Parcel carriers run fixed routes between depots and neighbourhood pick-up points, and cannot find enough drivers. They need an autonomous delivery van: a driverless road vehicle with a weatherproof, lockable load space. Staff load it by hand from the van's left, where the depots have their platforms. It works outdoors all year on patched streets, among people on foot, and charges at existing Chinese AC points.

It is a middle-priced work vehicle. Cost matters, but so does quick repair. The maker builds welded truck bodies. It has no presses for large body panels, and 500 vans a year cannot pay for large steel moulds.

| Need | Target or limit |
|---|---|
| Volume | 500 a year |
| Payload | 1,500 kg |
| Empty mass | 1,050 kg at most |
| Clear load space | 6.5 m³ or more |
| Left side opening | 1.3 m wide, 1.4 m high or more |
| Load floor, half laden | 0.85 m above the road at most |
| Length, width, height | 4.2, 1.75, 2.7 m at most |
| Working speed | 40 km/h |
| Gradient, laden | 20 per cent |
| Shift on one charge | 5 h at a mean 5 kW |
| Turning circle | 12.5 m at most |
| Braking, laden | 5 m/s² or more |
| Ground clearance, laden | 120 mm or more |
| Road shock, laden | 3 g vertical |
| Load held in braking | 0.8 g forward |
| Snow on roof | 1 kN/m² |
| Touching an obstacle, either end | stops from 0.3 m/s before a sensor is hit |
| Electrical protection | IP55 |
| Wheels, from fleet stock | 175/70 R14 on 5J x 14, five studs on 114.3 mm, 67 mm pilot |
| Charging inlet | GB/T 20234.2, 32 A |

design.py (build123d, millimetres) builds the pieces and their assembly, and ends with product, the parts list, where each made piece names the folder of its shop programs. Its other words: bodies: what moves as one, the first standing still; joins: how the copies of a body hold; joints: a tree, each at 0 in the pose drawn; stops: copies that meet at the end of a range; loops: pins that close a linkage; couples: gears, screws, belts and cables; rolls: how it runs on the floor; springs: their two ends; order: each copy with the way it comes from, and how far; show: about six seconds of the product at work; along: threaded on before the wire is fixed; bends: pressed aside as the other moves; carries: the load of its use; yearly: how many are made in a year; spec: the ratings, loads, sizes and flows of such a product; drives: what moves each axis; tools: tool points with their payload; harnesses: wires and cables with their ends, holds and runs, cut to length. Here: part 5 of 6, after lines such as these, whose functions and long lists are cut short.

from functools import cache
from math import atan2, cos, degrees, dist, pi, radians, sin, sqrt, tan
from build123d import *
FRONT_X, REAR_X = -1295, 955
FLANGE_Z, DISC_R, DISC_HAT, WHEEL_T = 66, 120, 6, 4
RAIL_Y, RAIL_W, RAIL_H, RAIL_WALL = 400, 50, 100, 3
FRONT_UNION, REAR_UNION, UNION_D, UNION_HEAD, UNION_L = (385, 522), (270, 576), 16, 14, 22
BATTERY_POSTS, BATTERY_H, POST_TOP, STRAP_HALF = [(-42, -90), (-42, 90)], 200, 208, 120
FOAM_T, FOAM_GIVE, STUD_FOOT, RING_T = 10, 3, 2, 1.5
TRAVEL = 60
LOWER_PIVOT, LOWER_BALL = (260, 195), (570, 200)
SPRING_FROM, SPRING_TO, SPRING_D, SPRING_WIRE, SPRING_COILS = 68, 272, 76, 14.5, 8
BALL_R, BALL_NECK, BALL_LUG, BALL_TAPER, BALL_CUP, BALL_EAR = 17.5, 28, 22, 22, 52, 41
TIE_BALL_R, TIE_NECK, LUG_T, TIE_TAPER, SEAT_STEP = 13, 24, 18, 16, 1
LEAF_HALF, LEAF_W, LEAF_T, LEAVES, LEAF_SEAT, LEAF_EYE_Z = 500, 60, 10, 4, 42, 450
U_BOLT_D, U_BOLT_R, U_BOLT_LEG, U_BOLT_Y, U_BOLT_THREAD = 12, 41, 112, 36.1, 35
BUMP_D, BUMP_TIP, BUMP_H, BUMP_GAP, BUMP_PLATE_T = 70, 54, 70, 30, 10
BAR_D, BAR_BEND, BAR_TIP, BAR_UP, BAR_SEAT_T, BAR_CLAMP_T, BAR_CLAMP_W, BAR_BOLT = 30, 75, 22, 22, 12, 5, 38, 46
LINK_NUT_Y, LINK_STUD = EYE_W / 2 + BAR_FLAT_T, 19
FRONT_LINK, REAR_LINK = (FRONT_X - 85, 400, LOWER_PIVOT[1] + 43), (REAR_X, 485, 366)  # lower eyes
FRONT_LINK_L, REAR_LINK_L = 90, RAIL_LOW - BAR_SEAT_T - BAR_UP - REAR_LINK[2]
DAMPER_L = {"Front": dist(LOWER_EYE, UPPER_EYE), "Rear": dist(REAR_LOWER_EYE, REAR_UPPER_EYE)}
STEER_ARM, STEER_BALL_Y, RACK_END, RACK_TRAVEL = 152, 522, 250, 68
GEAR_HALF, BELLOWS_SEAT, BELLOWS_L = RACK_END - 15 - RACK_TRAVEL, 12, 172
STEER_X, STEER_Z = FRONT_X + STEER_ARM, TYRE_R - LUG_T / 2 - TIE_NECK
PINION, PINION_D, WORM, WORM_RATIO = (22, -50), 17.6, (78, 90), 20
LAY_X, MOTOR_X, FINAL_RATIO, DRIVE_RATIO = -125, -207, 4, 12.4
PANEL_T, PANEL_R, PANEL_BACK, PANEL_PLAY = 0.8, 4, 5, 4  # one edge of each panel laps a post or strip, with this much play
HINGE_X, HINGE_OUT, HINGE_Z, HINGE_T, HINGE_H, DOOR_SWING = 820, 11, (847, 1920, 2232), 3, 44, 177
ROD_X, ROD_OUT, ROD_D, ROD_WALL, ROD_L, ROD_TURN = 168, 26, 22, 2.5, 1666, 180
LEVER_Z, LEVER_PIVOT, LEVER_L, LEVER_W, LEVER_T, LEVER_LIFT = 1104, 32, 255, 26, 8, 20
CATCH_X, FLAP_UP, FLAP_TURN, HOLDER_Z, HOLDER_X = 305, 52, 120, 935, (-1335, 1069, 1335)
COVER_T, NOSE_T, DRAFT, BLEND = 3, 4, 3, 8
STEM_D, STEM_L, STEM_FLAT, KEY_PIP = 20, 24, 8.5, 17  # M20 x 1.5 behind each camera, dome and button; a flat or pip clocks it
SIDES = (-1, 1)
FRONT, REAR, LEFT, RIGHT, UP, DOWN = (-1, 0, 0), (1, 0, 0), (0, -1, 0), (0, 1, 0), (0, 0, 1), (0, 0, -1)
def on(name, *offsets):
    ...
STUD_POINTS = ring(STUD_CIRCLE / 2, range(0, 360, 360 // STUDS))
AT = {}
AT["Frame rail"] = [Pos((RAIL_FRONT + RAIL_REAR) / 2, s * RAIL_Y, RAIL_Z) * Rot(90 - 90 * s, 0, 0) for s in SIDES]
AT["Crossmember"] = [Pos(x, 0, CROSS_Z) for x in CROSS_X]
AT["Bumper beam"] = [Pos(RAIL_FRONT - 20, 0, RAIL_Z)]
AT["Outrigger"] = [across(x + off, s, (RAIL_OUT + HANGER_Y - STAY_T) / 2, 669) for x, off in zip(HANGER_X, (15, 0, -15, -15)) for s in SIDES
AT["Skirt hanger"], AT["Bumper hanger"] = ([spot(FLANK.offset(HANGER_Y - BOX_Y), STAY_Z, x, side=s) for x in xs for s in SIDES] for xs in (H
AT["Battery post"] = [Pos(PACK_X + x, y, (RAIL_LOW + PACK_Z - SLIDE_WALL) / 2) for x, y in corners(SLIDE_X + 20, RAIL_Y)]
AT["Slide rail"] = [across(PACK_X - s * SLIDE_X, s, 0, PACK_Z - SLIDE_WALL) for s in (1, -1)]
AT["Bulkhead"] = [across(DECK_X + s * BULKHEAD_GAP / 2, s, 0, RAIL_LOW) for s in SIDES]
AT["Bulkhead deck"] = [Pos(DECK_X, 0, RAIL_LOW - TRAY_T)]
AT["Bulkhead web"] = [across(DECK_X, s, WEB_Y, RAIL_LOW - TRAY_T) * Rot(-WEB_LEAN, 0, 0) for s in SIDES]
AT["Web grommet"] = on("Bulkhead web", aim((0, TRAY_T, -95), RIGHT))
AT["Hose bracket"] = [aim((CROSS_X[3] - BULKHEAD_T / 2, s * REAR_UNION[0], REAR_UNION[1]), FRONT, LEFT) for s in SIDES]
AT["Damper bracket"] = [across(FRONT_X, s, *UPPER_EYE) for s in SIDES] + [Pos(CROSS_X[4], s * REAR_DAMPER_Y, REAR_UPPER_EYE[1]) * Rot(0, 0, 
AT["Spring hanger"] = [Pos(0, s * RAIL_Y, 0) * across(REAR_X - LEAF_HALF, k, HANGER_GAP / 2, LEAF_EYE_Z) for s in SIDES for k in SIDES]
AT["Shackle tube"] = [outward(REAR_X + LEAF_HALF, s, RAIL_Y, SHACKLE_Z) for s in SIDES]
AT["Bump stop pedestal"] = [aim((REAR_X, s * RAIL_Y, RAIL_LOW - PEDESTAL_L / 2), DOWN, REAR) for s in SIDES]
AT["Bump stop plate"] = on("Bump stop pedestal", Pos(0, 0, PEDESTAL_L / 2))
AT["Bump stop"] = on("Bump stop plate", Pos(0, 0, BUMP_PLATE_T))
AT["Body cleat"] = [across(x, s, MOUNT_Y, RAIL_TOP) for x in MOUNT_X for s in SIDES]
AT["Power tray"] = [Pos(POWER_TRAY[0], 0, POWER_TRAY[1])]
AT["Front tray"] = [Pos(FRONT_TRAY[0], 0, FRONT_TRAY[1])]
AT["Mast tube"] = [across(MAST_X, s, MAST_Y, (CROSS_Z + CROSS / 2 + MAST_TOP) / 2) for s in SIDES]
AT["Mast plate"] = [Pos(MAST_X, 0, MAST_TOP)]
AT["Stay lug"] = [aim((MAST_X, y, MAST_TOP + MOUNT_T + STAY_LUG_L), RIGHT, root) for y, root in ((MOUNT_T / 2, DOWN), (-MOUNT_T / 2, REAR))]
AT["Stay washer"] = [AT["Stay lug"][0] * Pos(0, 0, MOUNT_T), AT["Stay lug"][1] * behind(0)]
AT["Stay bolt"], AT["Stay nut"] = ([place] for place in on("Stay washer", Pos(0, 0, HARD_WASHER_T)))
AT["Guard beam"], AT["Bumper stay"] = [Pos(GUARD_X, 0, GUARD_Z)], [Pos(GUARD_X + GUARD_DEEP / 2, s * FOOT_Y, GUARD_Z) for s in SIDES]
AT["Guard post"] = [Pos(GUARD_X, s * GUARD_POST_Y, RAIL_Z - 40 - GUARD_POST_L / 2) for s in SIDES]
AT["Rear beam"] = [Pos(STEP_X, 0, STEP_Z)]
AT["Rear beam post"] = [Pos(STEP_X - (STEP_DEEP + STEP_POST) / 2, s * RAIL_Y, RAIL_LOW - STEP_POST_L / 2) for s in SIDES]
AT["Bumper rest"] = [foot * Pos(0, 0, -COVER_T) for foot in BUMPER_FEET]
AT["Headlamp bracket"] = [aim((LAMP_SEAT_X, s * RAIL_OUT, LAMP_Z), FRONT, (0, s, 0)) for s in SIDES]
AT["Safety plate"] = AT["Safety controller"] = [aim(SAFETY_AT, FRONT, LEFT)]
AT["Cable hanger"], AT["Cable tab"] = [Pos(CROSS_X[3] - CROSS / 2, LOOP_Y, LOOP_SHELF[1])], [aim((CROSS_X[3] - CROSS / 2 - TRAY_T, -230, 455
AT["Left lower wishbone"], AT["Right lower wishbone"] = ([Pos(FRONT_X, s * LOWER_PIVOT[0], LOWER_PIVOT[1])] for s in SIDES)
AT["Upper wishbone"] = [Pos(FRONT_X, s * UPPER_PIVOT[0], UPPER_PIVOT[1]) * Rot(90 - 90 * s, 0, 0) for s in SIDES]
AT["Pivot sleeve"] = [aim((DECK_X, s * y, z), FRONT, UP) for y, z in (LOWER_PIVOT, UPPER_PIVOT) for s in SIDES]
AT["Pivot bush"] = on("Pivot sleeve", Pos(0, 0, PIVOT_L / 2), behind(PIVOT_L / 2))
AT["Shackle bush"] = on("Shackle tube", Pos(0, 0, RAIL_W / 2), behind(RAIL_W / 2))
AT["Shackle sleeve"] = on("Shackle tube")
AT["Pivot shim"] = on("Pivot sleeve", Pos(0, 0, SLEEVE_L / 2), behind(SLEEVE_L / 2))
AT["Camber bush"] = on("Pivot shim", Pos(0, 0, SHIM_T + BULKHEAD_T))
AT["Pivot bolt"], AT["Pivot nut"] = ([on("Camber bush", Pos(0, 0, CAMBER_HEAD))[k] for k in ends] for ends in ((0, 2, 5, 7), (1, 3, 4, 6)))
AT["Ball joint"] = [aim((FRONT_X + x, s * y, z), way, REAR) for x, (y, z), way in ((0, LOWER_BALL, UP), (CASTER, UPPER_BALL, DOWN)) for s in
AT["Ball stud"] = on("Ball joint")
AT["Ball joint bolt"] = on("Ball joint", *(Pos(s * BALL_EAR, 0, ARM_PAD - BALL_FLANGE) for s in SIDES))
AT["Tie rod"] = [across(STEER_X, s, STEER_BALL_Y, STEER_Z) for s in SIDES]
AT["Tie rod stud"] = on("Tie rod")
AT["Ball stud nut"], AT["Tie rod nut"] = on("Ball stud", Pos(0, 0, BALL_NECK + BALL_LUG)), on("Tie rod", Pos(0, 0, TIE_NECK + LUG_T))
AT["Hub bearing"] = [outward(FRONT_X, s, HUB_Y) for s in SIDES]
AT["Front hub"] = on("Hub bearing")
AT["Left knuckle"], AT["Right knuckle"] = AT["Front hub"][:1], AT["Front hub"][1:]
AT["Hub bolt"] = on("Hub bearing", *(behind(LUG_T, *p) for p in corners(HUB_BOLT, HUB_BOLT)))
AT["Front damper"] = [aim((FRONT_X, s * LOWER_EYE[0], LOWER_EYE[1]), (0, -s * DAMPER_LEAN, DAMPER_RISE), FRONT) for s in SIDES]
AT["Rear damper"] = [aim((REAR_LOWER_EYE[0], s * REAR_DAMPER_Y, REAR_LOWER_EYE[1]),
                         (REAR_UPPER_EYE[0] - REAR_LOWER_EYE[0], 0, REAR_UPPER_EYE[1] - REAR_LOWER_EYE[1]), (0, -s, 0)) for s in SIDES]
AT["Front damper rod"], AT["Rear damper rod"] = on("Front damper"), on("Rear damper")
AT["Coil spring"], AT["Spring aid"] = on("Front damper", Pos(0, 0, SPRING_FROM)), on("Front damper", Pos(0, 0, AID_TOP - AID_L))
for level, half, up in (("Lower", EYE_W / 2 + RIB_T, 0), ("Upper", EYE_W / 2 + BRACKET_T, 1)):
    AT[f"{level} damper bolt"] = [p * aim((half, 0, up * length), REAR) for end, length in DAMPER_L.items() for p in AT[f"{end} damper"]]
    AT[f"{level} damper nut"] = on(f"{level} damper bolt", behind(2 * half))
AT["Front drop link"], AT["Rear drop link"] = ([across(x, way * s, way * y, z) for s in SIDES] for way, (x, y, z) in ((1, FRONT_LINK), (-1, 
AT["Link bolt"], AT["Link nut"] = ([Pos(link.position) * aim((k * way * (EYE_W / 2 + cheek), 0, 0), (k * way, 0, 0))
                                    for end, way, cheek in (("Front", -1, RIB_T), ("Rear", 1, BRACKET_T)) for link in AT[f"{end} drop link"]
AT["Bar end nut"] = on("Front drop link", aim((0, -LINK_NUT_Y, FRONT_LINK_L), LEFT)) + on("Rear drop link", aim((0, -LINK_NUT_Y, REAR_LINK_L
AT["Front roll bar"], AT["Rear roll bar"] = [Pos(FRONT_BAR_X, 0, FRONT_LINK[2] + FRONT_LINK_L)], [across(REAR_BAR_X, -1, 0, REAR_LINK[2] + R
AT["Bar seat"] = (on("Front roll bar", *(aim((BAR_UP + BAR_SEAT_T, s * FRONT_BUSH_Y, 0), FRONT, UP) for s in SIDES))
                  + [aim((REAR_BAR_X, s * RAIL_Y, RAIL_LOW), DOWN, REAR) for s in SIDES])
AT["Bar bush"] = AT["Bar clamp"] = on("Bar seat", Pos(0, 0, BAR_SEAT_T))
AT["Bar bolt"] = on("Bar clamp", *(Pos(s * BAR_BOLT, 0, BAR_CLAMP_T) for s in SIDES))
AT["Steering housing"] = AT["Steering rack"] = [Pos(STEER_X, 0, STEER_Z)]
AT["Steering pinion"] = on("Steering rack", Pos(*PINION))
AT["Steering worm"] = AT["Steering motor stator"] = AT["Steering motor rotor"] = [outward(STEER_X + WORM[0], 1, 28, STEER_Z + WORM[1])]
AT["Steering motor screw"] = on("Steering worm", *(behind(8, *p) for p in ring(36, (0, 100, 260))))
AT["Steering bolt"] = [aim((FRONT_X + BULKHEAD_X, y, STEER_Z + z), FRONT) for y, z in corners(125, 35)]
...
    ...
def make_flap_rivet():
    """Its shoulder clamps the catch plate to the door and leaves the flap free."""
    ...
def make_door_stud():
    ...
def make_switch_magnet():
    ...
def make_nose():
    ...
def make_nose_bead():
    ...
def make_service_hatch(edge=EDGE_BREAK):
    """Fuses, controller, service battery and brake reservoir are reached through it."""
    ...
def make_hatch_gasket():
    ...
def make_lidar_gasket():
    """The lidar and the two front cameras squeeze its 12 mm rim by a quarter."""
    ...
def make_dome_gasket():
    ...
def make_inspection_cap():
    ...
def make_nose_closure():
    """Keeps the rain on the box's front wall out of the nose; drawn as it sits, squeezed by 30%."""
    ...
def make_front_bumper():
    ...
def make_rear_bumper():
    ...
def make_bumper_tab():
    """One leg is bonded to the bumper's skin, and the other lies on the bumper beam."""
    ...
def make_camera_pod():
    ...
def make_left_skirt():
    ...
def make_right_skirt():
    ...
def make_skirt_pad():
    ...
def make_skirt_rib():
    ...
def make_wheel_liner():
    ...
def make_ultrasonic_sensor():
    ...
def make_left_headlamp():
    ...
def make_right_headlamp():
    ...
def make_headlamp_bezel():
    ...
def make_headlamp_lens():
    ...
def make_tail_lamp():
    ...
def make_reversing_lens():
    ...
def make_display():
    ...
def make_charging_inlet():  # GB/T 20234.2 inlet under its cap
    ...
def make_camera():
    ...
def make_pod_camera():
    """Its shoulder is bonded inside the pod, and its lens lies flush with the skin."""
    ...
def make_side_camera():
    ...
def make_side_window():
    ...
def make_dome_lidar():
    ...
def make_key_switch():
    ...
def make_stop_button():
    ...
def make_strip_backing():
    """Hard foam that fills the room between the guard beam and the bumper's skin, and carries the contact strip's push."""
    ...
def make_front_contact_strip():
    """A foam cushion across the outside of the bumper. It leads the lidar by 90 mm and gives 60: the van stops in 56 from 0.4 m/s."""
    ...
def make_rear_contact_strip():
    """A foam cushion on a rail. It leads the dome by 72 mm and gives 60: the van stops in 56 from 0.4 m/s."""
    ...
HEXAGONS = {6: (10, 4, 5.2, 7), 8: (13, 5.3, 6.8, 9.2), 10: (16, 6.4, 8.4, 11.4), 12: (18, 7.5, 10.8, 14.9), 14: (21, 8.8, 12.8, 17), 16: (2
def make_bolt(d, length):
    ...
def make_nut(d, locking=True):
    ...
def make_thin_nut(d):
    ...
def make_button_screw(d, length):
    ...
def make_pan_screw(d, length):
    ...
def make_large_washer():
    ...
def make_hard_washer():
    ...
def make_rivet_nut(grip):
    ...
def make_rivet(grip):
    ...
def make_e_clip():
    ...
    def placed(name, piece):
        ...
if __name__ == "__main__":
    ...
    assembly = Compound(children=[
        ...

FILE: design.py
        *placed("Sounder screw", make_button_screw(5, 16)),  # Sounder screw
        *placed("Tie mount", make_tie_mount()),  # Tie mount
        *placed("Pipe clip", make_pipe_clip()),  # Pipe clip
        *placed("Corner post", make_corner_post()),  # Corner post
        *placed("Door post", make_door_post()),  # Door post
        *placed("Side rail", make_side_rail()),  # Side rail
        *placed("Door header", make_door_header()),  # Door header
        *placed("End rail", make_end_rail()),  # End rail
        *placed("Floor bearer", make_floor_bearer()),  # Floor bearer
        *placed("Roof bow", make_roof_bow()),  # Roof bow
        *placed("Roof sheet", make_roof_sheet()),  # Roof sheet
        *placed("Antenna roof sheet", make_antenna_roof_sheet()),  # Antenna roof sheet
        *placed("Wall post", make_wall_post()),  # Wall post
        *placed("Mast post", make_mast_post()),  # Mast post
        *placed("Lap strip", make_lap_strip()),  # Lap strip
        *placed("Lashing eye", make_lashing_eye()),  # Lashing eye
        *placed("Drip hood", make_drip_hood()),  # Drip hood
        *placed("Front left panel", make_front_left_panel()),  # Front left panel
        *placed("Rear left panel", make_rear_left_panel()),  # Rear left panel
        *placed("Side panel", make_side_panel()),  # Side panel
        *placed("Grommet panel", make_grommet_panel()),  # Grommet panel
        *placed("End panel", make_end_panel()),  # End panel
        *placed("Grommet", make_grommet(PANEL_T)),  # Grommet
        *placed("Body pad", make_body_pad()),  # Body pad
        *placed("Mount plate", make_mount_plate()),  # Mount plate
        *placed("Weld nut", make_nut(12, False)),  # Weld nut
        *placed("Body washer", make_hard_washer()),  # Body washer
        *placed("Body bolt", make_bolt(12, 40)),  # Body bolt
        *placed("Rail strip", make_rail_strip()),  # Rail strip
        *placed("Floor board", make_floor_board()),  # Floor board
        *placed("Floor screw", make_pan_screw(6.3, 25)),  # Floor screw
        *placed("Nose bracket", make_nose_bracket()),  # Nose bracket
        *placed("Reflector", make_reflector()),  # Reflector
        *placed("Door reflector", make_reflector()),  # Door reflector
        *placed("Door holder", make_door_holder()),  # Door holder
        *placed("Holder rivet", make_rivet(2.8)),  # Holder rivet
        *placed("Door switch", make_door_switch()),  # Door switch
        *placed("Hinge bracket", make_hinge_bracket()),  # Hinge bracket
        *placed("Keeper", make_keeper()),  # Keeper
        *placed("Front door skin", make_front_door_skin()),  # Front door skin
        *placed("Rear door skin", make_rear_door_skin()),  # Rear door skin
        *placed("Hinge stile", make_hinge_stile()),  # Hinge stile
        *placed("Lock stile", make_lock_stile()),  # Lock stile
        *placed("Door rail", make_door_rail()),  # Door rail
        *placed("Meeting strip", make_meeting_strip()),  # Meeting strip
        *placed("Upright seal", make_upright_seal()),  # Upright seal
        *placed("Cross seal", make_cross_seal()),  # Cross seal
        *placed("Sill seal", make_sill_seal()),  # Sill seal
        *placed("Header seal", make_header_seal()),  # Header seal
        *placed("Hinge strap", make_hinge_strap()),  # Hinge strap
        *placed("Hinge bush", make_hinge_bush()),  # Hinge bush
        *placed("Hinge pin", make_clevis_pin(HINGE_GRIP)),  # Hinge pin
        *placed("Door bolt", make_button_screw(6, 12)),  # Door bolt
        *placed("Door nut", make_nut(6)),  # Door nut
        *placed("Locking rod", make_locking_rod()),  # Locking rod
        *placed("Cam", make_cam()),  # Cam
        *placed("Rod collar", make_rod_collar()),  # Rod collar
        *placed("End guide", make_end_guide()),  # End guide
        *placed("Middle guide", make_middle_guide()),  # Middle guide
        *placed("Rod saddle", make_rod_saddle()),  # Rod saddle
        *placed("Rod liner", make_rod_liner()),  # Rod liner
        *placed("Hand lever", make_hand_lever()),  # Hand lever
        *placed("Lever lug", make_lever_lug()),  # Lever lug
        *placed("Lever grip", make_lever_grip()),  # Lever grip
        *placed("Lever pin", make_clevis_pin(LEVER_GRIP)),  # Lever pin
        *placed("Hinge clip", make_e_clip()),  # Hinge clip
        *placed("Lever clip", make_e_clip()),  # Lever clip
        *placed("Catch plate", make_catch_plate()),  # Catch plate
        *placed("Flap rivet", make_flap_rivet()),  # Flap rivet
        *placed("Catch flap", make_catch_flap()),  # Catch flap
        *placed("Door stud", make_door_stud()),  # Door stud
        *placed("Door rivet", make_rivet(4)),  # Door rivet
        *placed("Switch magnet", make_switch_magnet()),  # Switch magnet
        *placed("Nose", make_nose()),  # Nose
        *placed("Front bumper", make_front_bumper()),  # Front bumper
        *placed("Rear bumper", make_rear_bumper()),  # Rear bumper
        *placed("Left skirt", make_left_skirt()),  # Left skirt
        *placed("Right skirt", make_right_skirt()),  # Right skirt
        *placed("Skirt rib", make_skirt_rib()),  # Skirt rib
        *placed("Skirt pad", make_skirt_pad()),  # Skirt pad
        *placed("Bumper tab", make_bumper_tab()),  # Bumper tab
        *placed("Skirt washer", make_large_washer()),  # Skirt washer
        *placed("Nose rest", make_nose_rest()),  # Nose rest
        *placed("Nose washer", make_large_washer()),  # Nose washer
        *placed("Skirt screw", make_pan_screw(4.8, 16)),  # Skirt screw
        *placed("Nose screw", make_pan_screw(4.8, 13)),  # Nose screw
        *placed("Bumper washer", make_large_washer()),  # Bumper washer
        *placed("Tab screw", make_button_screw(5, 20)),  # Tab screw
        *placed("Bumper screw", make_pan_screw(4.8, 16)),  # Bumper screw
        *placed("Lidar gasket", make_lidar_gasket()),  # Lidar gasket
        *placed("Dome gasket", make_dome_gasket()),  # Dome gasket
        *placed("Nose bead", make_nose_bead()),  # Nose bead
        *placed("Service hatch", make_service_hatch()),  # Service hatch
        *placed("Hatch gasket", make_hatch_gasket()),  # Hatch gasket
        *placed("Hatch nut", make_rivet_nut(NOSE_T)),  # Hatch nut
        *placed("Hatch screw", make_button_screw(5, 16)),  # Hatch screw
        *placed("Inspection cap", make_inspection_cap()),  # Inspection cap
        *placed("Nose closure", make_nose_closure()),  # Nose closure
        *placed("Wheel liner", make_wheel_liner()),  # Wheel liner
        *placed("Liner screw", make_pan_screw(4.8, 13)),  # Liner screw
        *placed("Ultrasonic sensor", make_ultrasonic_sensor()),  # Ultrasonic sensor
        *placed("Left headlamp", make_left_headlamp()),  # Left headlamp
        *placed("Right headlamp", make_right_headlamp()),  # Right headlamp
        *placed("Headlamp bezel", make_headlamp_bezel()),  # Headlamp bezel
        *placed("Headlamp lens", make_headlamp_lens()),  # Headlamp lens
        *placed("Headlamp screw", make_button_screw(6, 16)),  # Headlamp screw
        *placed("Tail lamp", make_tail_lamp()),  # Tail lamp
        *placed("Reversing lens", make_reversing_lens()),  # Reversing lens
        *placed("Rear reflector", make_reflector()),  # Rear reflector
        *placed("Display", make_display()),  # Display
        *placed("Charging inlet", make_charging_inlet()),  # Charging inlet
        *placed("Lamp screw", make_button_screw(5, 10)),  # Lamp screw
        *placed("Camera pod", make_camera_pod()),  # Camera pod
        *placed("Camera", make_camera()),  # Camera
        *placed("Pod camera", make_pod_camera()),  # Pod camera
        *placed("Side camera", make_side_camera()),  # Side camera
        *placed("Side window", make_side_window()),  # Side window
        *placed("Dome lidar", make_dome_lidar()),  # Dome lidar
        *placed("Stop button", make_stop_button()),  # Stop button
        *placed("Key switch", make_key_switch()),  # Key switch
        *placed("Sensor nut", make_thin_nut(STEM_D)),  # Sensor nut
        *placed("Strip backing", make_strip_backing()),  # Strip backing
        *placed("Front contact strip", make_front_contact_strip()),  # Front contact strip
        *placed("Rear contact strip", make_rear_contact_strip()),  # Rear contact strip
    ])

# ------------------------------------------------------------------ list of pieces
def every(*names):
    return [f"{name}-{k + 1}" for name in names for k in range(len(AT[name]))]


def some(name, *numbers):
    return [f"{name}-{k}" for k in numbers]


def share(k, parts, *names):
    """The k-th of so many equal shares of each piece's copies: one door's, one corner's."""
    return [copy for name in names for copy in every(name)[k * len(AT[name]) // parts:(k + 1) * len(AT[name]) // parts]]


def place_of(copy):
    name, _, number = copy.rpartition("-")
    return AT[name][int(number) - 1]


def made(material, finish, *names):
    return {name: {"folder": name.lower().replace(" ", "_"), "material": material, "finish": finish} for name in names}


def bought(what, material, finish, **grams):
    return {name.replace("_", " "): {"bought": what, "material": material, "finish": finish, "grams": mass} for name, mass in grams.items()}


def thread(male, d, pitch, start, end, points=((0, 0),)):
    return [{"male": male, "d": d, "pitch": pitch, "from": [x, y, start], "to": [x, y, end]} for x, y in points]


# Bolts are 10.9, zinc-flake coated, and their lock nuts full height, class 10; threads without a lock nut get thread locker, or a nylon patch where plastics are near.
STANDARD = {
    "Caliper bolt": "ISO4017 M12x30", "Body bolt": "ISO4017 M12x40", "Bar bolt": "ISO4017 M10x16", "Union nut": "ISO4035 M16x1.5", "Hatch screw": "ISO7380 M5x16",
    "Hub bolt": "ISO4017 M10x30", "Motor bolt": "ISO4017 M10x30", "Ball joint bolt": "ISO4017 M10x30", "Steering bolt": "ISO4017 M10x25", "Battery bolt": "ISO4017 M10x25",
    "Tray bolt": "ISO4017 M8x16", "Strap bolt": "ISO7380 M6x16", "Unit screw": "ISO7380 M6x16", "Lidar screw": "ISO7380 M6x16", "Door bolt": "ISO7380 M6x12",
    "Steering motor screw": "ISO7380 M6x16", "Mast bolt": "ISO7380 M6x16", "Terminal nut": "ISO7040 M8",
    "Strap nut": "ISO7040 M6", "Mast nut": "ISO7040 M6", "Door nut": "ISO7040 M6", "Clamp nut": "ISO7040 M6", "Clamp screw": "ISO7380 M6x16",
    "Stay bolt": "ISO4017 M12x40", "Bracket bolt": "ISO4017 M8x16", "Headlamp screw": "ISO7380 M6x16", "Sounder screw": "ISO7380 M5x16", "Tab screw": "ISO7380 M5x20", "Bumper screw": "TAPPING 4.8x16",
    "Lamp screw": "ISO7380 M5x10", "Radar screw": "ISO7380 M5x16", "Sensor nut": "ISO4035 M20x1.5", "Board screw": "ISO7045 M3x6", "Standoff": "STANDOFF M3x10",
    "Floor screw": "TAPPING 6.3x25", "Rack screw": "TAPPING 6.3x25",
    "Skirt screw": "TAPPING 4.8x16", "Nose screw": "TAPPING 4.8x13", "Liner screw": "TAPPING 4.8x13", "Controller screw": "TAPPING 4.8x13",
    "Door rivet": "RIVET 5x4", "Holder rivet": "RIVET 5x2.8", "Hinge clip": "DIN6799 8", "Lever clip": "DIN6799 8",
}
S355, S235, DC01, STAINLESS, ALLOY = "structural steel S355", "mild steel S235", "steel DC01", "stainless steel 304", "aluminium 5052-H32"
WHITE, BLACK, CHASSIS = "#f2f4f6 paint", "#14171a paint", "#2b2e31 paint"
AXLE = "electric drive axle, 1500 kg, with two-stage reducer 12.4:1, differential, wheel speed sensors and strain-gauge load sensors"
STEERING = "steer-by-wire rack and pinion gear with 20:1 worm reducer, absolute encoder and tie rods"
STEER_MOTOR = "brushless steering motor 12 V 330 W, 2.2 N m rated, 4.5 N m peak, with encoder and driver"
MOTOR = "permanent-magnet traction motor 307 V 15 kW, 60 N m rated, 145 N m peak, with resolver"
COIL_OVER, SHOCK = "coil-over damper 320 mm, 130 N/mm, spring 250 free, with progressive bump stop", "telescopic damper 350 mm, 170 mm stroke"
HUB, HEADLAMP = "double-row flanged hub bearing unit 5 x 114.3 with wheel speed sensor", "handed LED twin-projector headlamp with aiming screws and indicator 12 V 20 W"
TAIL_LAMP = "LED tail, stop, indicator and reversing lamp 12 V 9 W"
BALL_JOINT = "sealed flanged ball joint, 35 mm ball, stud with 1:8 taper 22 and M16 x 1.5"

PIECES = {
    **made(S355, CHASSIS, "Frame rail", "Crossmember", "Bumper beam", "Outrigger", "Battery post", "Slide rail", "Bulkhead", "Spring hanger", "Shackle tube",
           "Bump stop plate", "Mast tube", "Clamp plate", "Shackle plate",
           "Bulkhead web", "Bulkhead deck", "Bar seat", "Hose bracket", "Rear sensor plate", "Bump stop pedestal", "Guard beam", "Guard post",
           "Rear beam", "Rear beam post"),
    **made(S355, "zinc steel", "Shackle sleeve", "Locking rod", "Rod collar"),
    **made("alloy steel 42CrMo4", "zinc steel", "Pivot sleeve"),
    **made("steel C45", "zinc steel", "Pivot shim"),
    **made(S355, WHITE, "Wall post", "Mast post", "Lashing eye"),
    **made(S235, CHASSIS, "Damper bracket", "Body cleat", "Mast plate", "Stay lug", "Headlamp bracket", "Safety plate", "Cable hanger", "Cable tab", "Axle cable bracket"),
    **made("ductile iron", CHASSIS, "Left lower wishbone", "Right lower wishbone", "Upper wishbone"),
    **made(DC01, CHASSIS, "Skirt hanger", "Bumper hanger", "Power tray", "Front tray", "Undertray", "Battery shoe", "Battery strap", "Nose rest", "Bumper rest", "Bumper stay"),
    **made("alloy steel 42CrMo4", "dark grey paint", "Left knuckle", "Right knuckle", "Front roll bar", "Rear roll bar"),
    **made("bolt steel 23MnB4", "zinc steel", "U bolt"),
    **made(ALLOY, "aluminium", "Rack plate", "Lidar bracket", "Sensor plate"),
    **made(ALLOY, BLACK, "Service hatch"),
    **made("PC-ABS", "dark grey plastic", "Controller cover"),
    **made("FR4", "green plastic", "Body controller"),
    **made(S235, WHITE, "Corner post", "Door post", "Side rail", "Door header", "End rail", "Floor bearer", "Roof bow", "Mount plate",
           "Hinge stile", "Lock stile", "Door rail", "Meeting strip", "Lap strip"),
    **made(DC01, WHITE, "Front left panel", "Rear left panel", "Side panel", "End panel", "Grommet panel", "Roof sheet", "Antenna roof sheet", "Drip hood", "Nose bracket",
           "Front door skin", "Rear door skin"),
    **made("rubber EPDM", "black rubber", "Upright seal", "Cross seal", "Sill seal", "Header seal"),
    **made("foam", "black rubber", "Lidar gasket", "Dome gasket", "Hatch gasket", "Controller gasket", "Socket gasket"),
    **made("acrylic", "#14171a plastic", "Side window"),  # smoked
    **made("PVC", "dark grey plastic", "Rail strip"),
    **made("ABS", "black plastic", "Skirt rib", "Skirt pad", "Bumper tab"),
    **made("plywood", "plywood", "Floor board"),
    **made("ABS", WHITE, "Nose", "Camera pod", "Nose bead"),
    **made("ABS", BLACK, "Front bumper", "Rear bumper", "Left skirt", "Right skirt"),
    **made("PP", "black plastic", "Wheel liner"),
    **{name: {"bought": what} for name, what in STANDARD.items()},
    **bought(AXLE, "cast steel", "dark grey paint", Axle_housing=29000),
    **bought(AXLE, "alloy steel 42CrMo4", "steel", Half_shaft=7200, Differential=9000, Layshaft=3100, Input_pinion=800),
    **bought(AXLE, "bearing steel 100Cr6", "steel", Axle_bearing_outer_ring=310, Axle_bearing_inner_ring=320),
    **bought(AXLE, "rubber NBR", "black rubber", Axle_seal=15),
    **bought(MOTOR, "aluminium A356", "aluminium", Traction_motor_stator=20300),
    **bought(MOTOR, "electrical steel M270-35A", "steel", Traction_motor_rotor=12100),
    **bought(STEERING, "aluminium A380", "aluminium", Steering_housing=2800),
    **bought(STEERING, "alloy steel 42CrMo4", "steel", Steering_rack=2200, Steering_pinion=600, Steering_worm=230, Tie_rod=650, Tie_rod_stud=120),
    **bought(STEERING, "rubber CR", "black rubber", Rack_bellows=70),
    **bought(STEER_MOTOR, "aluminium A380", "black paint", Steering_motor_stator=2400),
    **bought(STEER_MOTOR, "electrical steel M270-35A", "steel", Steering_motor_rotor=1200),
    **bought(COIL_OVER, "steel C45", "black paint", Front_damper=1200, Front_damper_rod=800),
    **bought(COIL_OVER, "spring steel", "#b3261e paint", Coil_spring=2200),
    **bought(COIL_OVER, "TPU", "#d9c58a plastic", Spring_aid=45),
    **bought(SHOCK, "steel C45", "black paint", Rear_damper=950, Rear_damper_rod=550),
    **bought(HUB, "bearing steel 100Cr6", "steel", Hub_bearing=1300, Front_hub=2200),
    **bought(BALL_JOINT, "alloy steel 42CrMo4", "blackened steel", Ball_joint=600, Ball_stud=300),
    **bought("leaf spring 1000 x 60, four leaves, bushed eyes, 145 N/mm", "spring steel", "black paint", Leaf_spring=13900),
    **bought("flanged polyurethane pivot bush 25 x 34 x 70, 95 Shore A, greased", "TPU", "black rubber", Pivot_bush=57),
    **bought("flanged pivot bush 22 x 30 x 24, 90 Shore A, greased", "rubber NBR", "black rubber", Shackle_bush=20),
    **bought("eccentric camber bush 26 for M16, 3 mm throw", "alloy steel 42CrMo4", "zinc steel", Camber_bush=55),
    **bought("anti-roll bar bush 30 mm, 90 Shore A", "TPU", "black rubber", Bar_bush=65),
    **bought("anti-roll bar clamp for a 44 mm bush", S355, "zinc steel", Bar_clamp=280),
    **bought("anti-roll bar link 90 mm with a rubber-bushed eye 12 x 40 and an M12 ball stud", "steel C45", "black paint", Front_drop_link=400),
    **bought("anti-roll bar link 190 mm with a rubber-bushed eye 12 x 40 and an M12 ball stud", "steel C45", "black paint", Rear_drop_link=560),
    **bought("hexagon bolt with plain shank M16 x 380, 10.9", "alloy steel 42CrMo4", "zinc steel", Pivot_bolt=630),
    **bought("hexagon bolt with plain shank M14 x 110, 10.9", "alloy steel 42CrMo4", "zinc steel", Leaf_bolt=155),
    **bought("hardened washer DIN 6340, 13 x 35 x 5", "steel C45", "zinc steel", Body_washer=32, Stay_washer=32),
    **bought("hexagon bolt with plain shank M12 x 70, 10.9", "alloy steel 42CrMo4", "zinc steel", Lower_damper_bolt=75, Upper_damper_bolt=75, Link_bolt=75),
    **bought("full-height lock nut M16, class 10, to ISO 7040", "bolt steel 23MnB4", "zinc steel", Pivot_nut=38),
    **bought("full-height lock nut M14, class 10, to ISO 7040", "bolt steel 23MnB4", "zinc steel", Leaf_nut=26),
    **bought("full-height lock nut M12, class 10, to ISO 7040", "bolt steel 23MnB4", "zinc steel", Lower_damper_nut=17, Upper_damper_nut=17, U_bolt_nut=17, Link_nut=17,
             Bar_end_nut=17, Stay_nut=17),
    **bought("full-height lock nut M16 x 1.5, class 10, to ISO 10512", "bolt steel 23MnB4", "zinc steel", Ball_stud_nut=38),
    **bought("full-height lock nut M12 x 1.25, class 10, to ISO 10512", "bolt steel 23MnB4", "zinc steel", Tie_rod_nut=17),
    **bought("wheel nut M12 x 1.5 with 60 degree cone, 21 across flats, class 10", "bolt steel 23MnB4", "zinc steel", Wheel_nut=30),
    **bought("bulkhead brake pipe union M10 x 1", "free-cutting steel 11SMnPb30", "zinc steel", Brake_union=65),
    **bought("heavy washer 5.3 x 15 x 2", STAINLESS, "blackened steel", Skirt_washer=1.5, Bumper_washer=1.5),
    **bought("heavy washer 5.3 x 15 x 2, painted in the body's colour", STAINLESS, WHITE, Nose_washer=1.5),
    **bought("flanged earth weld stud M8 x 14", S235, "steel", Earth_stud=9),
    **bought("self-adhesive foam strip 30 x 10", "foam", "black rubber", Battery_pad=8),
    **bought("profiled foam closure for corrugated sheet, 133 pitch", "foam", "black rubber", Nose_closure=110),
    **bought("snap-in tyre valve TR413", "rubber EPDM", "black rubber", Tyre_valve=9),
    **bought("conical bump stop 70 x 70, 70 Shore A, with M10 stud", "rubber NR", "black rubber", Bump_stop=290),
    **bought("body mount pad 50 x 10 with steel sleeve 13 x 25", "rubber NR", "black rubber", Body_pad=30),
    **bought("brake disc 240 x 18", "cast iron", "steel", Brake_disc=4200),
    **bought("floating brake caliper, 48 mm piston, with pads", "ductile iron", "zinc steel", Front_caliper=2900),
    **bought("floating brake caliper with self-locking parking actuator 12 V", "ductile iron", "zinc steel", Rear_caliper=3400),
    **bought("steel wheel 5J x 14 ET40, 5 x 114.3", S355, "#c4c8cc paint", Wheel=7000),
    **bought("tyre 175/70 R14 LT 99/98", "rubber NR", "black rubber", Tyre=8000),
    **bought("snap-on hub cap 67", "PP", "black plastic", Hub_cap=50),
    **bought("LFP traction battery 307 V 100 Ah 30700 Wh with BMS, thermistors, fuse, precharge, contactors, interlock loop, wake input and service disconnect", ALLOY, "grey paint", Traction_battery=220000),
    **bought("fan-cooled on-board charger 6.6 kW with 307 V to 12 V 1 kW converter and plug-in wake output", "aluminium A380", "aluminium", Charger=8000),
    **bought("high-voltage distribution box 307 V, fused 100 A and 32 A, with two drive contactors, mirror contacts and precharge", "aluminium A380", "aluminium", Distribution_box=4400),
    **bought("fan-cooled traction inverter 307 V 30 kW peak", "aluminium A380", "aluminium", Inverter=6000),
    **bought("electro-hydraulic brake unit 12 V, two circuits, 10 MPa, with reservoir, four-channel anti-lock control, two axle load inputs and wired stop input", "aluminium A380", "aluminium", Brake_actuator=6000),
    **bought("parking brake controller 12 V with 1 kJ capacitor store and wired stop input", "aluminium A380", "aluminium", Parking_brake_controller=800),
    **bought("sealed two-channel safety controller 12 V, PL d, latching, with pulse-tested stop input, two 8.2 kilohm strip inputs, reset, four safe outputs and CAN",
             "aluminium A380", "#d9b310 paint", Safety_controller=700),
    **bought("electronic horn 12 V 1.5 A, 105 dB", "ABS", "black plastic", Horn=180),
    **bought("sealed pedestrian warning sounder 12 V 0.2 A, with tone generator", "ABS", "black plastic", Sounder=140),
    **bought("lead-acid battery 12 V 45 Ah with 100 A terminal fuse", "PP", "black plastic", Service_battery=12000),
    **bought("driving computer 12 V 120 W with camera inputs, Ethernet switch and a separate supply input for its sensors", "aluminium A380", "dark grey paint", Computer=4800),
    **bought("satellite, inertial and 5G unit 12 V 8 W", "aluminium A380", "aluminium", Telematics_unit=500),
    **bought("fuse and relay box 12 V with main relay and one unswitched way", "PA6-GF30", "black plastic", Fuse_box=700),
    **bought("combined GNSS and 5G roof antenna with sealing pad and cable", "ASA", "black plastic", Antenna=150),
    **bought("forward lidar 120 x 25 degrees, 12 V 18 W", "aluminium A380", "black plastic", Lidar=1000),
    **bought("hemispherical near-field lidar 12 V 8 W", "aluminium A380", "#3c4650 plastic", Dome_lidar=260),
    **bought("77 GHz radar 12 V 5 W", "PBT-GF30", "black plastic", Radar=180),
    **bought("sealed GMSL camera, powered over coax", "aluminium A380", "black plastic", Camera=40),
    **bought("sealed flush-mount GMSL camera with adhesive shoulder, powered over coax", "aluminium A380", "black plastic", Pod_camera=30),
    **bought("sealed twin-lens GMSL camera, powered over coax", "aluminium A380", "black plastic", Side_camera=90),
    **bought("ultrasonic sensor 12 V, LIN, with adhesive bezel", "PBT-GF30", "#b9c0c6 plastic", Ultrasonic_sensor=20),
    **bought(HEADLAMP, "PC", "black plastic", Left_headlamp=450, Right_headlamp=450),
    **bought(HEADLAMP, "PC", "chrome", Headlamp_bezel=30),
    **bought(HEADLAMP, "PC", "clear plastic", Headlamp_lens=6),
    **bought(TAIL_LAMP, "PC", "#5c3a3e plastic", Tail_lamp=280),
    **bought(TAIL_LAMP, "PC", "white plastic", Reversing_lens=10),
    **bought("LED message display 12 V 15 W", "PC", "black plastic", Display=1600),
    **bought("AC charging inlet GB/T 20234.2, 32 A, with cap, lock and temperature sensor", "PA6-GF30 V0", "black plastic", Charging_inlet=300),
    **bought("emergency stop button, latching, two normally closed contacts, 12 V 3 A", "PC", "red plastic", Stop_button=50),
    **bought("sealed key switch, off, on and sprung reset, 12 V 3 A", "zinc", "chrome", Key_switch=70),
    **bought("sealed board socket Deutsch DT15-12P, 13 A, keys A to D", "PBT-GF30", "grey plastic", Controller_socket=28),
    **bought("pull-out inspection cap for a 108 mm hole", "rubber EPDM", "black rubber", Inspection_cap=60),
    **bought("contoured foam safety bumper 44 high, 85 to 125 deep, 60 mm overtravel, 8.2 kilohm end resistor, 12 V", "foam", "black rubber", Front_contact_strip=900),
    **bought("contoured hard foam backing 30 high, 22 to 65 deep, for a safety bumper", "foam", "black rubber", Strip_backing=180),
    **bought("foam safety bumper 85 deep on an aluminium rail, 60 mm overtravel, 8.2 kilohm end resistor, 12 V", "foam", "black rubber", Rear_contact_strip=800),
    **bought("reed door switch 8 mm, 12 V", "PBT-GF30", "black plastic", Door_switch=10),
    **bought("adhesive magnet for door switch", "ASA", "white plastic", Switch_magnet=20),
    **bought("adhesive red reflector 140 x 42", "acrylic", "#b0122c plastic", Reflector=25, Door_reflector=25, Rear_reflector=25),

    # Door gear for a 22 mm rod, from a supplier of van body fittings. What is welded on comes bare, and is painted with the box or galvanised with the rod.
    **bought("forged weld-on hinge blade 175 x 44 with a 16 mm eye", S355, WHITE, Hinge_strap=340),
    **bought("pressed weld-on hinge bracket for a 44 mm blade and a 10 mm pin", S235, WHITE, Hinge_bracket=75),
    **bought("forged weld-on locking cam for a 22 mm door rod", S355, "zinc steel", Cam=120),
    **bought("forged weld-on keeper for a locking cam", S355, WHITE, Keeper=165),
    **bought("forged weld-on lever fork for a 22 mm door rod", S355, "zinc steel", Lever_lug=205),
    **bought("door locking lever 270 x 26 x 8", S355, "zinc steel", Hand_lever=440),
    **bought("lever catch with padlock eye, to rivet on", S355, "zinc steel", Catch_plate=200),
    **bought("swing flap for a lever catch", STAINLESS, "stainless steel", Catch_flap=55),
    **bought("pressed guide 56 high for a 22 mm door rod", STAINLESS, "stainless steel", End_guide=130),
    **bought("pressed guide 28 high for a 22 mm door rod", STAINLESS, "stainless steel", Middle_guide=65),
    **bought("door holder socket on a steel base, 120 N to pull out", "rubber EPDM", "dark grey plastic", Door_holder=80),
    **bought("door holder stud", STAINLESS, "stainless steel", Door_stud=110),
    **bought("flanged polymer bush 10 x 16 x 47", "acetal (POM)", "white plastic", Hinge_bush=8),
    **bought("split polymer bearing for 22 mm door rod, lower half", "acetal (POM)", "grey plastic", Rod_saddle=23),
    **bought("split polymer bearing for 22 mm door rod, upper half", "acetal (POM)", "grey plastic", Rod_liner=8),
    **bought("push-on flat grip 26 x 8", "TPE", "black rubber", Lever_grip=20),
    **bought("grooved clevis pin 10 x 58", STAINLESS, "stainless steel", Hinge_pin=40),
    **bought("grooved clevis pin 10 x 25", STAINLESS, "stainless steel", Lever_pin=20),
    **bought("shoulder rivet 5 x 4, shoulder 7.7 x 2.5", "cold-heading steel C10C", "zinc steel", Flap_rivet=5),
    **bought("blind rivet nut M5, flat head", "cold-heading steel C10C", "zinc steel", Rivet_nut=2),
    **bought("blind rivet nut M5 for plastics, flat head, grip 4", ALLOY, "aluminium", Hatch_nut=1),
    **bought("weld nut DIN 929 M12", S235, "steel", Weld_nut=14),
    **bought("push-in cable tie mount 6.5 for 3 mm walls", "PA6", "black plastic", Tie_mount=2),
    **bought("sealing grommet for a 20 mm hole and a 4.5 mm cable", "rubber EPDM", "black rubber", Grommet=3),
    **bought("grommet for a 20 mm hole in 3 mm sheet and a 4.5 mm cable", "rubber EPDM", "black rubber", Web_grommet=4),
    **bought("push-in clip 6.5 for 4.75 mm brake pipe", "PA6", "black plastic", Pipe_clip=1),
    **bought("rubber-lined P-clip 26 x 20, DIN 3016", S235, "zinc steel", Cable_clamp=28),
}
THREADS = {
    **{unit: threads(unit) for unit in TAPPED},
    **dict.fromkeys(("Front hub", "Half shaft"), thread(True, 12, 1.5, FLANGE_Z + DISC_HAT, FLANGE_Z + 28, STUD_POINTS)),
    "Ball stud": thread(True, 16, 1.5, BALL_NECK + BALL_LUG - 1.5, BALL_NECK + BALL_LUG + 24),
    "Tie rod stud": thread(True, 12, 1.25, TIE_NECK + LUG_T - 1.5, TIE_NECK + LUG_T + 18),
    **{name: thread(False, d, pitch, 0, HEXAGONS[d][3]) for d, pitch, *names in (
        (16, 2, "Pivot nut"), (16, 1.5, "Ball stud nut"), (14, 2, "Leaf nut"), (12, 1.25, "Tie rod nut"),
        (12, 1.75, "Lower damper nut", "Upper damper nut", "U bolt nut", "Link nut", "Bar end nut", "Stay nut")) for name in names},
    **dict.fromkeys(("Lower damper bolt", "Upper damper bolt", "Link bolt"), thread(True, 12, 1.75, -40, -70)),
    **{f"{end} drop link": [{"male": True, "d": 12, "pitch": 1.75, "from": [0, 4 - LINK_NUT_Y, z], "to": [0, -LINK_NUT_Y - LINK_STUD, z]}]
       for end, z in (("Front", FRONT_LINK_L), ("Rear", REAR_LINK_L))},
    "Leaf bolt": thread(True, 14, 2, -76, -110),
    "Wheel nut": thread(False, 12, 1.5, 0.5 - WHEEL_T, 13),
    "Brake union": thread(True, UNION_D, 1.5, 0, -UNION_L),
    "Bar seat": thread(False, 10, 1.5, 0, BAR_SEAT_T, [(s * BAR_BOLT, 0) for s in SIDES]),
    "Hatch nut": thread(False, 5, 0.8, -NOSE_T - 2, -NOSE_T - 8),
    **dict.fromkeys(("Camera", "Side camera", "Dome lidar", "Stop button", "Key switch", "Antenna"), thread(True, STEM_D, 1.5, 0, -STEM_L)),
    "U bolt": thread(True, U_BOLT_D, 1.75, U_BOLT_LEG - U_BOLT_THREAD, U_BOLT_LEG, [(s * U_BOLT_R, 0) for s in SIDES]),
    "Weld nut": thread(False, 12, 1.75, 0, HEXAGONS[12][2]),
    "Rivet nut": thread(False, 5, 0.8, -5, -11),
    "Pivot bolt": thread(True, 16, 2, -323, -380),
    "Earth stud": thread(True, 8, 1.25, STUD_FOOT, STUD_FOOT + 14),
    "Service battery": thread(True, 8, 1.25, POST_TOP, POST_TOP + 14, BATTERY_POSTS),
    "Bump stop": thread(True, 10, 1.5, 0, 1 - BUMP_PLATE_T),
    "Bump stop plate": thread(False, 10, 1.5, 0, BUMP_PLATE_T),
}
for name, listed in THREADS.items():
    PIECES[name]["threads"] = listed
PIECES["Skirt screw"]["finish"] = PIECES["Bumper screw"]["finish"] = PIECES["Hatch screw"]["finish"] = "blackened steel"
PIECES["Nose screw"]["finish"] = WHITE
PIECES["Flap rivet"]["set"] = PIECES["Rivet nut"]["set"] = PIECES["Hatch nut"]["set"] = True


# ------------------------------------------------------------------ joins
def to_nearest(how, name, *others, count=1):
    """Joins each copy of a piece to the nearest copies of the others."""
    apart = lambda a, b: (place_of(a).position - place_of(b).position).length
    return [[a, b, how] for a in every(name) for b in sorted(every(*others), key=lambda b: apart(a, b))[:count]]


def to_all(how, copies, others):
    return [[a, b, how] for a in copies for b in others]


mounts_on = lambda piece: [MOUNT_COPY[name] for name, (host, *_) in MOUNTS.items() if host == piece]
SKINS = ("Front door skin", "Rear door skin")
SKIRTS = ("Left skirt", "Right skirt")
LONG_RAILS = ("Side rail", "Door header")
SIDE_PANELS = ("Front left panel", "Rear left panel", "Side panel")
END_PANELS, ROOF = ("End panel", "Grommet panel"), ("Antenna roof sheet", "Roof sheet")
WISHBONES = every("Left lower wishbone", "Right lower wishbone", "Upper wishbone")
JOINS = [
    # Frame: MAG fillet welds; the earth studs are stud-welded, and masked from paint. After painting, tubes are waxed inside
    *to_all("weld", every("Crossmember", "Bumper beam", "Bulkhead", "Bulkhead deck", "Power tray", "Front tray"), every("Frame rail")),
    *to_all("weld", every("Bulkhead web", "Bulkhead deck"), every("Bulkhead")), *to_all("weld", every("Bulkhead web"), every("Bulkhead deck")),
    *to_all("weld", every("Nose rest", "Guard post"), every("Bumper beam")), *to_all("weld", every("Bumper rest"), ["Crossmember-6"]),
    *to_all("weld", every("Guard post", "Bumper stay"), every("Guard beam")), *to_all("weld", every("Rear beam post"), every("Rear beam")),
    *to_all("weld", every("Mast tube") + ["Stay lug-1"], every("Mast plate")), *to_all("weld", every("Cable hanger", "Cable tab"), ["Crossmember-4"]),
    *to_nearest("weld", "Bump stop plate", "Bump stop pedestal"), ["Safety plate-1", "Outrigger-1", "weld"],
    *([stud, host, "weld"] for stud, host in zip(every("Earth stud"), ("Front tray-1", "Power tray-1", "Frame rail-1", "Floor bearer-5"))),
    *(join for name in ("Outrigger", "Battery post", "Spring hanger", "Shackle tube", "Bump stop pedestal", "Body cleat", "Rear beam post", "Headlamp bracket")
      for join in to_nearest("weld", name, "Frame rail")),
    *to_nearest("weld", "Outrigger", "Skirt hanger", "Bumper hanger"), *to_nearest("weld", "Battery post", "Slide rail"),
    *to_nearest("weld", "Damper bracket", "Frame rail")[:2], *to_nearest("weld", "Damper bracket", "Crossmember")[2:], *to_nearest("weld", "Mast tube", "Crossmember"),
    ["Battery shoe-1", "Front tray-1", "weld"], ["Rear sensor plate-1", "Crossmember-6", "weld"], *to_nearest("weld", "Hose bracket", "Crossmember"),
    *to_nearest("weld", "Bar seat", "Bulkhead")[:2], *to_nearest("weld", "Bar seat", "Frame rail")[2:],
    # Box and doors: MAG on the tubes, TIG on the sheets and the door gear; sheet seams, rivets and floor joints are closed with sealant
    *(join for name in (*LONG_RAILS, "End rail") for join in to_nearest("weld", name, "Corner post", count=2)),
    *(join for name in ("Door post", *SIDE_PANELS, "Floor bearer", "Roof bow", *ROOF) for join in to_nearest("weld", name, *LONG_RAILS, count=2)),
    *(join for name in END_PANELS for join in to_nearest("weld", name, "End rail", count=2) + to_nearest("weld", name, "Wall post", "Mast post")),
    *([panel, post, "weld"] for panel, post in zip(every(*END_PANELS), some("Corner post", 2, 3, 4, 1))),
    *(join for name in SIDE_PANELS for join in to_nearest("weld", name, "Lap strip", "Wall post")),
    *([panel, post, "weld"] for panel, post in zip(every(*SIDE_PANELS), some("Door post", 1, 3, 2, 2, 4, 4))),
    *to_nearest("weld", "Wall post", "End rail", *LONG_RAILS, count=2), ["Wall post-1", "Grommet panel-1", "weld"], ["Wall post-2", "End panel-1", "weld"],
    *to_nearest("weld", "Mast post", "End rail", count=2), ["Stay lug-2", "Mast post-1", "weld"],
    *to_nearest("weld", "Lap strip", "Corner post"), *to_nearest("weld", "Lashing eye", "Side rail"), *to_nearest("weld", "Corner post", *ROOF),
    *(join for name in ROOF for join in to_nearest("weld", name, "End rail")), *to_nearest("weld", "Roof bow", *ROOF),
    *to_all("weld", every("Drip hood"), every(*ROOF)), *to_nearest("weld", "Keeper", *LONG_RAILS),
    *to_nearest("weld", "Mount plate", "Floor bearer"), *to_nearest("weld", "Weld nut", "Mount plate"),
    *to_nearest("weld", "Nose bracket", "Corner post"), *to_nearest("weld", "Hinge bracket", "Door post"),
    *(join for k in (0, 1) for join in to_all("weld", share(k, 2, "Door rail", "Hinge stile", "Lock stile"), every(SKINS[k]))),
    *(join for k in (0, 1) for join in to_all("weld", share(k, 2, "Door rail"), share(k, 2, "Hinge stile", "Lock stile"))),
    ["Meeting strip-1", "Lock stile-2", "weld"], *to_nearest("weld", "Hinge strap", "Hinge stile"),
    *(join for name in ("Cam", "Rod collar", "Lever lug") for join in to_nearest("weld", name, "Locking rod")),
    # Polyurethane adhesive and foam tape
    *([seal_copy, stile, "glue"] for seal_copy, stile in zip(every("Upright seal"), ("Hinge stile-1", "Lock stile-1", "Hinge stile-2"))),
    *to_nearest("glue", "Door rail", "Cross seal", "Sill seal", "Header seal"), *to_nearest("glue", "Rail strip", "Frame rail"),
    # The seals' mitres are butt-joined with rubber adhesive, so that each leaf has one even band
    *to_all("glue", some("Upright seal", 1, 2), every("Cross seal")), *to_all("glue", ["Upright seal-3"], every("Sill seal", "Header seal")),
    *to_all("glue", some("Reflector", 1, 3), ["Door header-1"]), *to_all("glue", some("Reflector", 2, 4), ["Side rail-3"]), *to_nearest("glue", "Corner post", "Reflector"),
    *to_nearest("glue", "Door reflector", *SKINS), *to_nearest("glue", "Switch magnet", "Door rail"),
    *to_nearest("glue", "Ultrasonic sensor", *SKIRTS), *to_nearest("glue", "Pod camera", "Camera pod"),
    *to_all("glue", every("Rear contact strip", "Rear reflector"), ["Rear bumper-1"]), *to_all("glue", every("Front contact strip", "Strip backing"), ["Front bumper-1"]),
    *to_nearest("glue", "Camera pod", "Nose"), *to_all("glue", every("Lidar gasket", "Dome gasket", "Hatch gasket", "Nose closure", "Nose bead", "Side window"), every("Nose")),
    *to_nearest("glue", "Door switch", "Door header"), *to_nearest("solder", "Controller socket", "Body controller"),
    ["Battery pad-1", "Battery strap-1", "glue"],
    # Methacrylate adhesive, ABS on ABS
    *to_nearest("glue", "Skirt rib", *SKIRTS), *to_nearest("glue", "Skirt pad", *SKIRTS), *to_nearest("glue", "Bumper tab", "Front bumper"),
    # Pressed, snapped or set
    *(join for name in ("Ball stud", "Tie rod stud") for join in to_nearest("press", name, "Left knuckle", "Right knuckle")),
    *([bush, WISHBONES[k // 2], "press"] for k, bush in enumerate(every("Pivot bush"))), *to_nearest("press", "Shackle bush", "Shackle tube"),
    *([MOUNT_COPY[name], f"{host}-{n}", "snap"] for name, (host, n, _) in MOUNTS.items()),
    *to_nearest("press", "Tyre", "Wheel"), *to_nearest("snap", "Tyre valve", "Wheel"), *to_nearest("snap", "Hub cap", "Front hub", "Half shaft"),
    *to_nearest("press", "Hinge bush", "Hinge strap"), *to_nearest("press", "Lever grip", "Hand lever"),
    *to_nearest("press", "Standoff", "Rack plate"), *to_nearest("stake", "Rivet nut", "Bumper beam", "Rear beam post"), *to_nearest("stake", "Hatch nut", "Nose"),
    *to_nearest("snap", "Grommet", "Grommet panel"), *to_nearest("snap", "Web grommet", "Bulkhead web"), ["Inspection cap-1", "Right skirt-1", "snap"],
    *([clip_copy, f"{host}-{n}", "snap"] for clip_copy, (host, n, _) in zip(every("Pipe clip"), PIPE_CLIPS.values())),
]

# ------------------------------------------------------------------ what moves
ARM_SWING = round(degrees(TRAVEL / (LOWER_BALL[0] - LOWER_PIVOT[0])))
AXLE_SWING = round(degrees(TRAVEL / LEAF_HALF), 1)
AXLE_MOUNT, LINK_FIXINGS = MOUNT_COPY["resolver 0"], ("Link bolt", "Link nut", "Bar end nut")
BODIES = {
    "chassis": ["Frame rail-1"],
    "rack": every("Steering rack"), "pinion": every("Steering pinion"), "steering rotor": every("Steering motor rotor", "Steering worm"),
    "axle": every("Axle housing", "Axle bearing outer ring", "Axle seal", "Traction motor stator", "Motor bolt", "Leaf spring", "Clamp plate", "U bolt", "U bolt nut", "Rear caliper")
    + every("Rear drop link", "Axle cable bracket", "Bracket bolt") + [AXLE_MOUNT]
    + share(1, 2, "Caliper bolt", "Lower damper bolt", "Lower damper nut", *LINK_FIXINGS) + share(0, 2, "Cable clamp", "Clamp screw", "Clamp nut"),
    "differential": every("Differential"), "layshaft": every("Layshaft"), "traction rotor": every("Traction motor rotor", "Input pinion"),
}


def joint(name, kind, base, moves, copy, axis, travel=None, **more):
    """A joint at the origin of a copy."""
    return {"name": name, "type": kind, "on": base, "moves": moves, "at": place_of(copy).position, "axis": axis, **({"range": travel} if travel else {}), **more}


# The van stands at half load. Suspension travel is measured from the chassis: bump is positive, droop negative.
JOINTS = [
    joint("steering", "slide", "chassis", "rack", "Steering rack-1", RIGHT, [-RACK_TRAVEL, RACK_TRAVEL]),
    joint("steering pinion", "hinge", "chassis", "pinion", "Steering pinion-1", UP),
    joint("steering motor", "hinge", "chassis", "steering rotor", "Steering motor rotor-1", RIGHT),
    joint("rear suspension", "hinge", "chassis", "axle", "Leaf bolt-1", LEFT, [-AXLE_SWING, AXLE_SWING]),
    joint("differential", "hinge", "axle", "differential", "Differential-1", LEFT),
    joint("layshaft", "hinge", "axle", "layshaft", "Layshaft-1", LEFT),
    joint("traction motor", "hinge", "axle", "traction rotor", "Input pinion-1", LEFT),
]
LOOPS, SPRINGS = [], []
STOPS = [{"joint": "steering", "at": s * RACK_TRAVEL, "between": ["Steering rack-1", "Steering housing-1"]} for s in SIDES]

for k, (s, side) in enumerate(zip(SIDES, ("left", "right"))):
    n = k + 1
    lower, upper, knuckle, tie_rod = (f"{side} {link}" for link in ("lower wishbone", "upper wishbone", "knuckle", "tie rod"))
    wishbone = ("Pivot bush", "Ball joint", "Ball joint bolt")
    wheel = ("Brake disc", "Wheel", "Tyre", "Tyre valve", "Wheel nut", "Hub cap")
    BODIES |= {
        lower: [WISHBONES[k]] + share(k, 2, "Front drop link") + share(k, 4, *wishbone, "Lower damper bolt", "Lower damper nut", *LINK_FIXINGS),
        upper: [WISHBONES[k + 2]] + share(k + 2, 4, *wishbone),
        knuckle: every(f"{side.title()} knuckle") + share(k, 2, "Hub bearing", "Hub bolt", "Front caliper", "Tie rod stud", "Tie rod nut") + share(k, 4, "Caliper bolt")
        + some("Ball stud", n, n + 2) + some("Ball stud nut", n, n + 2),
        tie_rod: some("Tie rod", n),
        f"front {side} wheel": some("Front hub", n) + share(k, 4, *wheel),
        f"rear {side} wheel": share(k, 2, "Half shaft", "Axle bearing inner ring") + share(k + 2, 4, *wheel),
    }
    kingpin = place_of(f"Ball stud-{n + 2}").position - place_of(f"Ball stud-{n}").position
    JOINTS += [
        joint(f"front {side} suspension", "hinge", "chassis", lower, f"Pivot sleeve-{n}", (s, 0, 0), [-ARM_SWING, ARM_SWING]),
        joint(upper, "hinge", "chassis", upper, f"Pivot sleeve-{n + 2}", (s, 0, 0)),
        joint(f"{side} kingpin", "ball", lower, knuckle, f"Ball stud-{n}", kingpin.normalized()),
        joint(tie_rod, "ball", knuckle, tie_rod, f"Tie rod-{n}", UP),
        joint(f"front {side} wheel", "hinge", knuckle, f"front {side} wheel", f"Wheel-{n}", LEFT),
        joint(f"rear {side} wheel", "hinge", "axle", f"rear {side} wheel", f"Wheel-{n + 2}", LEFT),
    ]
    LOOPS += [{"between": [knuckle, upper], "type": "ball", "at": place_of(f"Ball stud-{n + 2}").position, "axis": UP},
              {"between": [tie_rod, "rack"], "type": "ball", "at": (STEER_X, s * RACK_END, STEER_Z), "axis": UP}]
    for end, base, axis in (("Front", lower, REAR), ("Rear", "axle", RIGHT)):
        tube_body, rod_body, damper = f"{end.lower()} {side} damper", f"{end.lower()} {side} damper rod", f"{end} damper-{n}"
        BODIES |= {tube_body: [damper], rod_body: some(f"{end} damper rod", n)}
        JOINTS += [joint(tube_body, "hinge", base, tube_body, damper, axis),
                   joint(rod_body, "slide", tube_body, rod_body, damper, Plane(place_of(damper)).z_dir)]
        LOOPS += [{"between": [rod_body, "chassis"], "at": (place_of(damper) * Pos(0, 0, DAMPER_L[end])).position, "axis": axis}]
    seats = [(AT["Front damper"][k] * Pos(0, 0, z)).position for z in (SPRING_FROM, SPRING_TO)]
    BODIES[f"front {side} damper"] += some("Coil spring", n)
    BODIES[f"front {side} damper rod"] += some("Spring aid", n)
    SPRINGS += [{"copy": f"Coil spring-{n}", "from": [f"front {side} damper", seats[0]], "to": [f"front {side} damper rod", seats[1]]}]
    # The bellows stretch from the gear's housing to the tie rod.
    SPRINGS += [{"copy": f"Rack bellows-{n}", "from": ["chassis", AT["Rack bellows"][k].position], "to": [tie_rod, (AT["Rack bellows"][k] * Pos(0, 0, BELLOWS_L)).position]}]
    SPRINGS += [{"copy": f"Leaf spring-{n}", "from": ["axle", AT["Leaf spring"][k].position], "to": ["chassis", (REAR_X + LEAF_HALF, s * RAIL_Y, LEAF_EYE_Z)]}]
LINK_TOPS = [place.position for place in on("Front drop link", Pos(0, 0, FRONT_LINK_L))]
SPRINGS += [{"copy": "Front roll bar-1", "from": ["left lower wishbone", LINK_TOPS[0]], "to": ["right lower wishbone", LINK_TOPS[1]]},
            {"copy": "Rear roll bar-1", "from": ["chassis", AT["Rear roll bar"][0].position], "to": ["axle", (REAR_LINK[0], 0, REAR_LINK[2] + REAR_LINK_L)]}]

# A door opens in steps: flap aside, lever up, rod round. The front leaf overlaps the rear one.
FREED = {}
for k, (s, end) in enumerate(zip(SIDES, ("front", "rear"))):
    n = k + 1
    door, rod, lever, flap = (f"{end} {link}" for link in ("door", "locking rod", "lever", "catch flap"))
    BODIES |= {
        door: every(SKINS[k]) + share(k, 2, "Hinge stile", "Lock stile", "Door rail", "Hinge strap", "Hinge bush", "Catch plate", "Door bolt", "Door nut", "End guide",
                                      "Middle guide", "Rod saddle", "Rod liner", "Flap rivet", "Door stud", "Door rivet", "Door reflector", "Switch magnet")
        + (every("Meeting strip", "Sill seal", "Header seal") + ["Upright seal-3"] if k else every("Cross seal") + some("Upright seal", 1, 2)),
        rod: share(k, 2, "Locking rod", "Cam", "Rod collar", "Lever lug", "Lever pin", "Lever clip"),
        lever: share(k, 2, "Hand lever", "Lever grip"),
        flap: some("Catch flap", n),
    }
    unlatched = FREED | {flap: FLAP_TURN, lever: LEVER_LIFT}
    FREED = unlatched | {rod: ROD_TURN}
    JOINTS += [
        joint(door, "hinge", "chassis", door, f"Hinge bush-{3 * k + 2}", (0, 0, s), [0, DOOR_SWING], after=dict(FREED), holds_by="hand"),
        joint(rod, "hinge", door, rod, f"Locking rod-{n}", (0, 0, -s), [0, ROD_TURN], after=unlatched),
        joint(lever, "hinge", rod, lever, f"Hand lever-{n}", (0, -s, 0), [0, LEVER_LIFT], after={flap: FLAP_TURN}, holds_by="hand"),
        joint(flap, "hinge", door, flap, f"Catch flap-{n}", (0, s, 0), holds_by="hand"),
    ]
    FREED[door] = 90
    STOPS += [{"joint": door, "at": DOOR_SWING, "between": [f"Door stud-{n}", f"Door holder-{2 * k + 1}"]},
              {"joint": rod, "at": ROD_TURN, "between": [f"Cam-{2 * n}", f"Keeper-{2 * n}"]},
              {"joint": lever, "at": LEVER_LIFT, "between": [f"Hand lever-{n}", f"Locking rod-{n}"]},
              {"joint": lever, "at": 0, "between": [f"Hand lever-{n}", f"Catch plate-{n}"]}]

PINION_TURN = 360 / (pi * PINION_D)
COUPLES = [
    {"follows": "steering pinion", "drive": "steering", "ratio": -PINION_TURN, "between": ["Steering pinion-1", "Steering rack-1"], "unit": True},
    {"follows": "steering motor", "drive": "steering pinion", "ratio": WORM_RATIO, "between": ["Steering worm-1", "Steering pinion-1"], "unit": True},
    {"follows": "rear left wheel", "drive": "differential", "ratio": 1, "between": ["Half shaft-1", "Differential-1"], "unit": True},
    {"follows": "rear right wheel", "drive": "differential", "ratio": 1, "between": ["Half shaft-2", "Differential-1"], "unit": True},
    {"follows": "layshaft", "drive": "differential", "ratio": -FINAL_RATIO, "between": ["Layshaft-1", "Differential-1"], "unit": True},
    {"follows": "traction motor", "drive": "layshaft", "ratio": -DRIVE_RATIO / FINAL_RATIO, "between": ["Input pinion-1", "Layshaft-1"], "unit": True},
]


# ------------------------------------------------------------------ order of assembly
def put(copies, way=None, travel=300):
    return [{"put": copies, **({"from": way, "travel": travel} if way else {})}]


def led(copies, *moves):
    return [{"put": copies, "path": moves}]
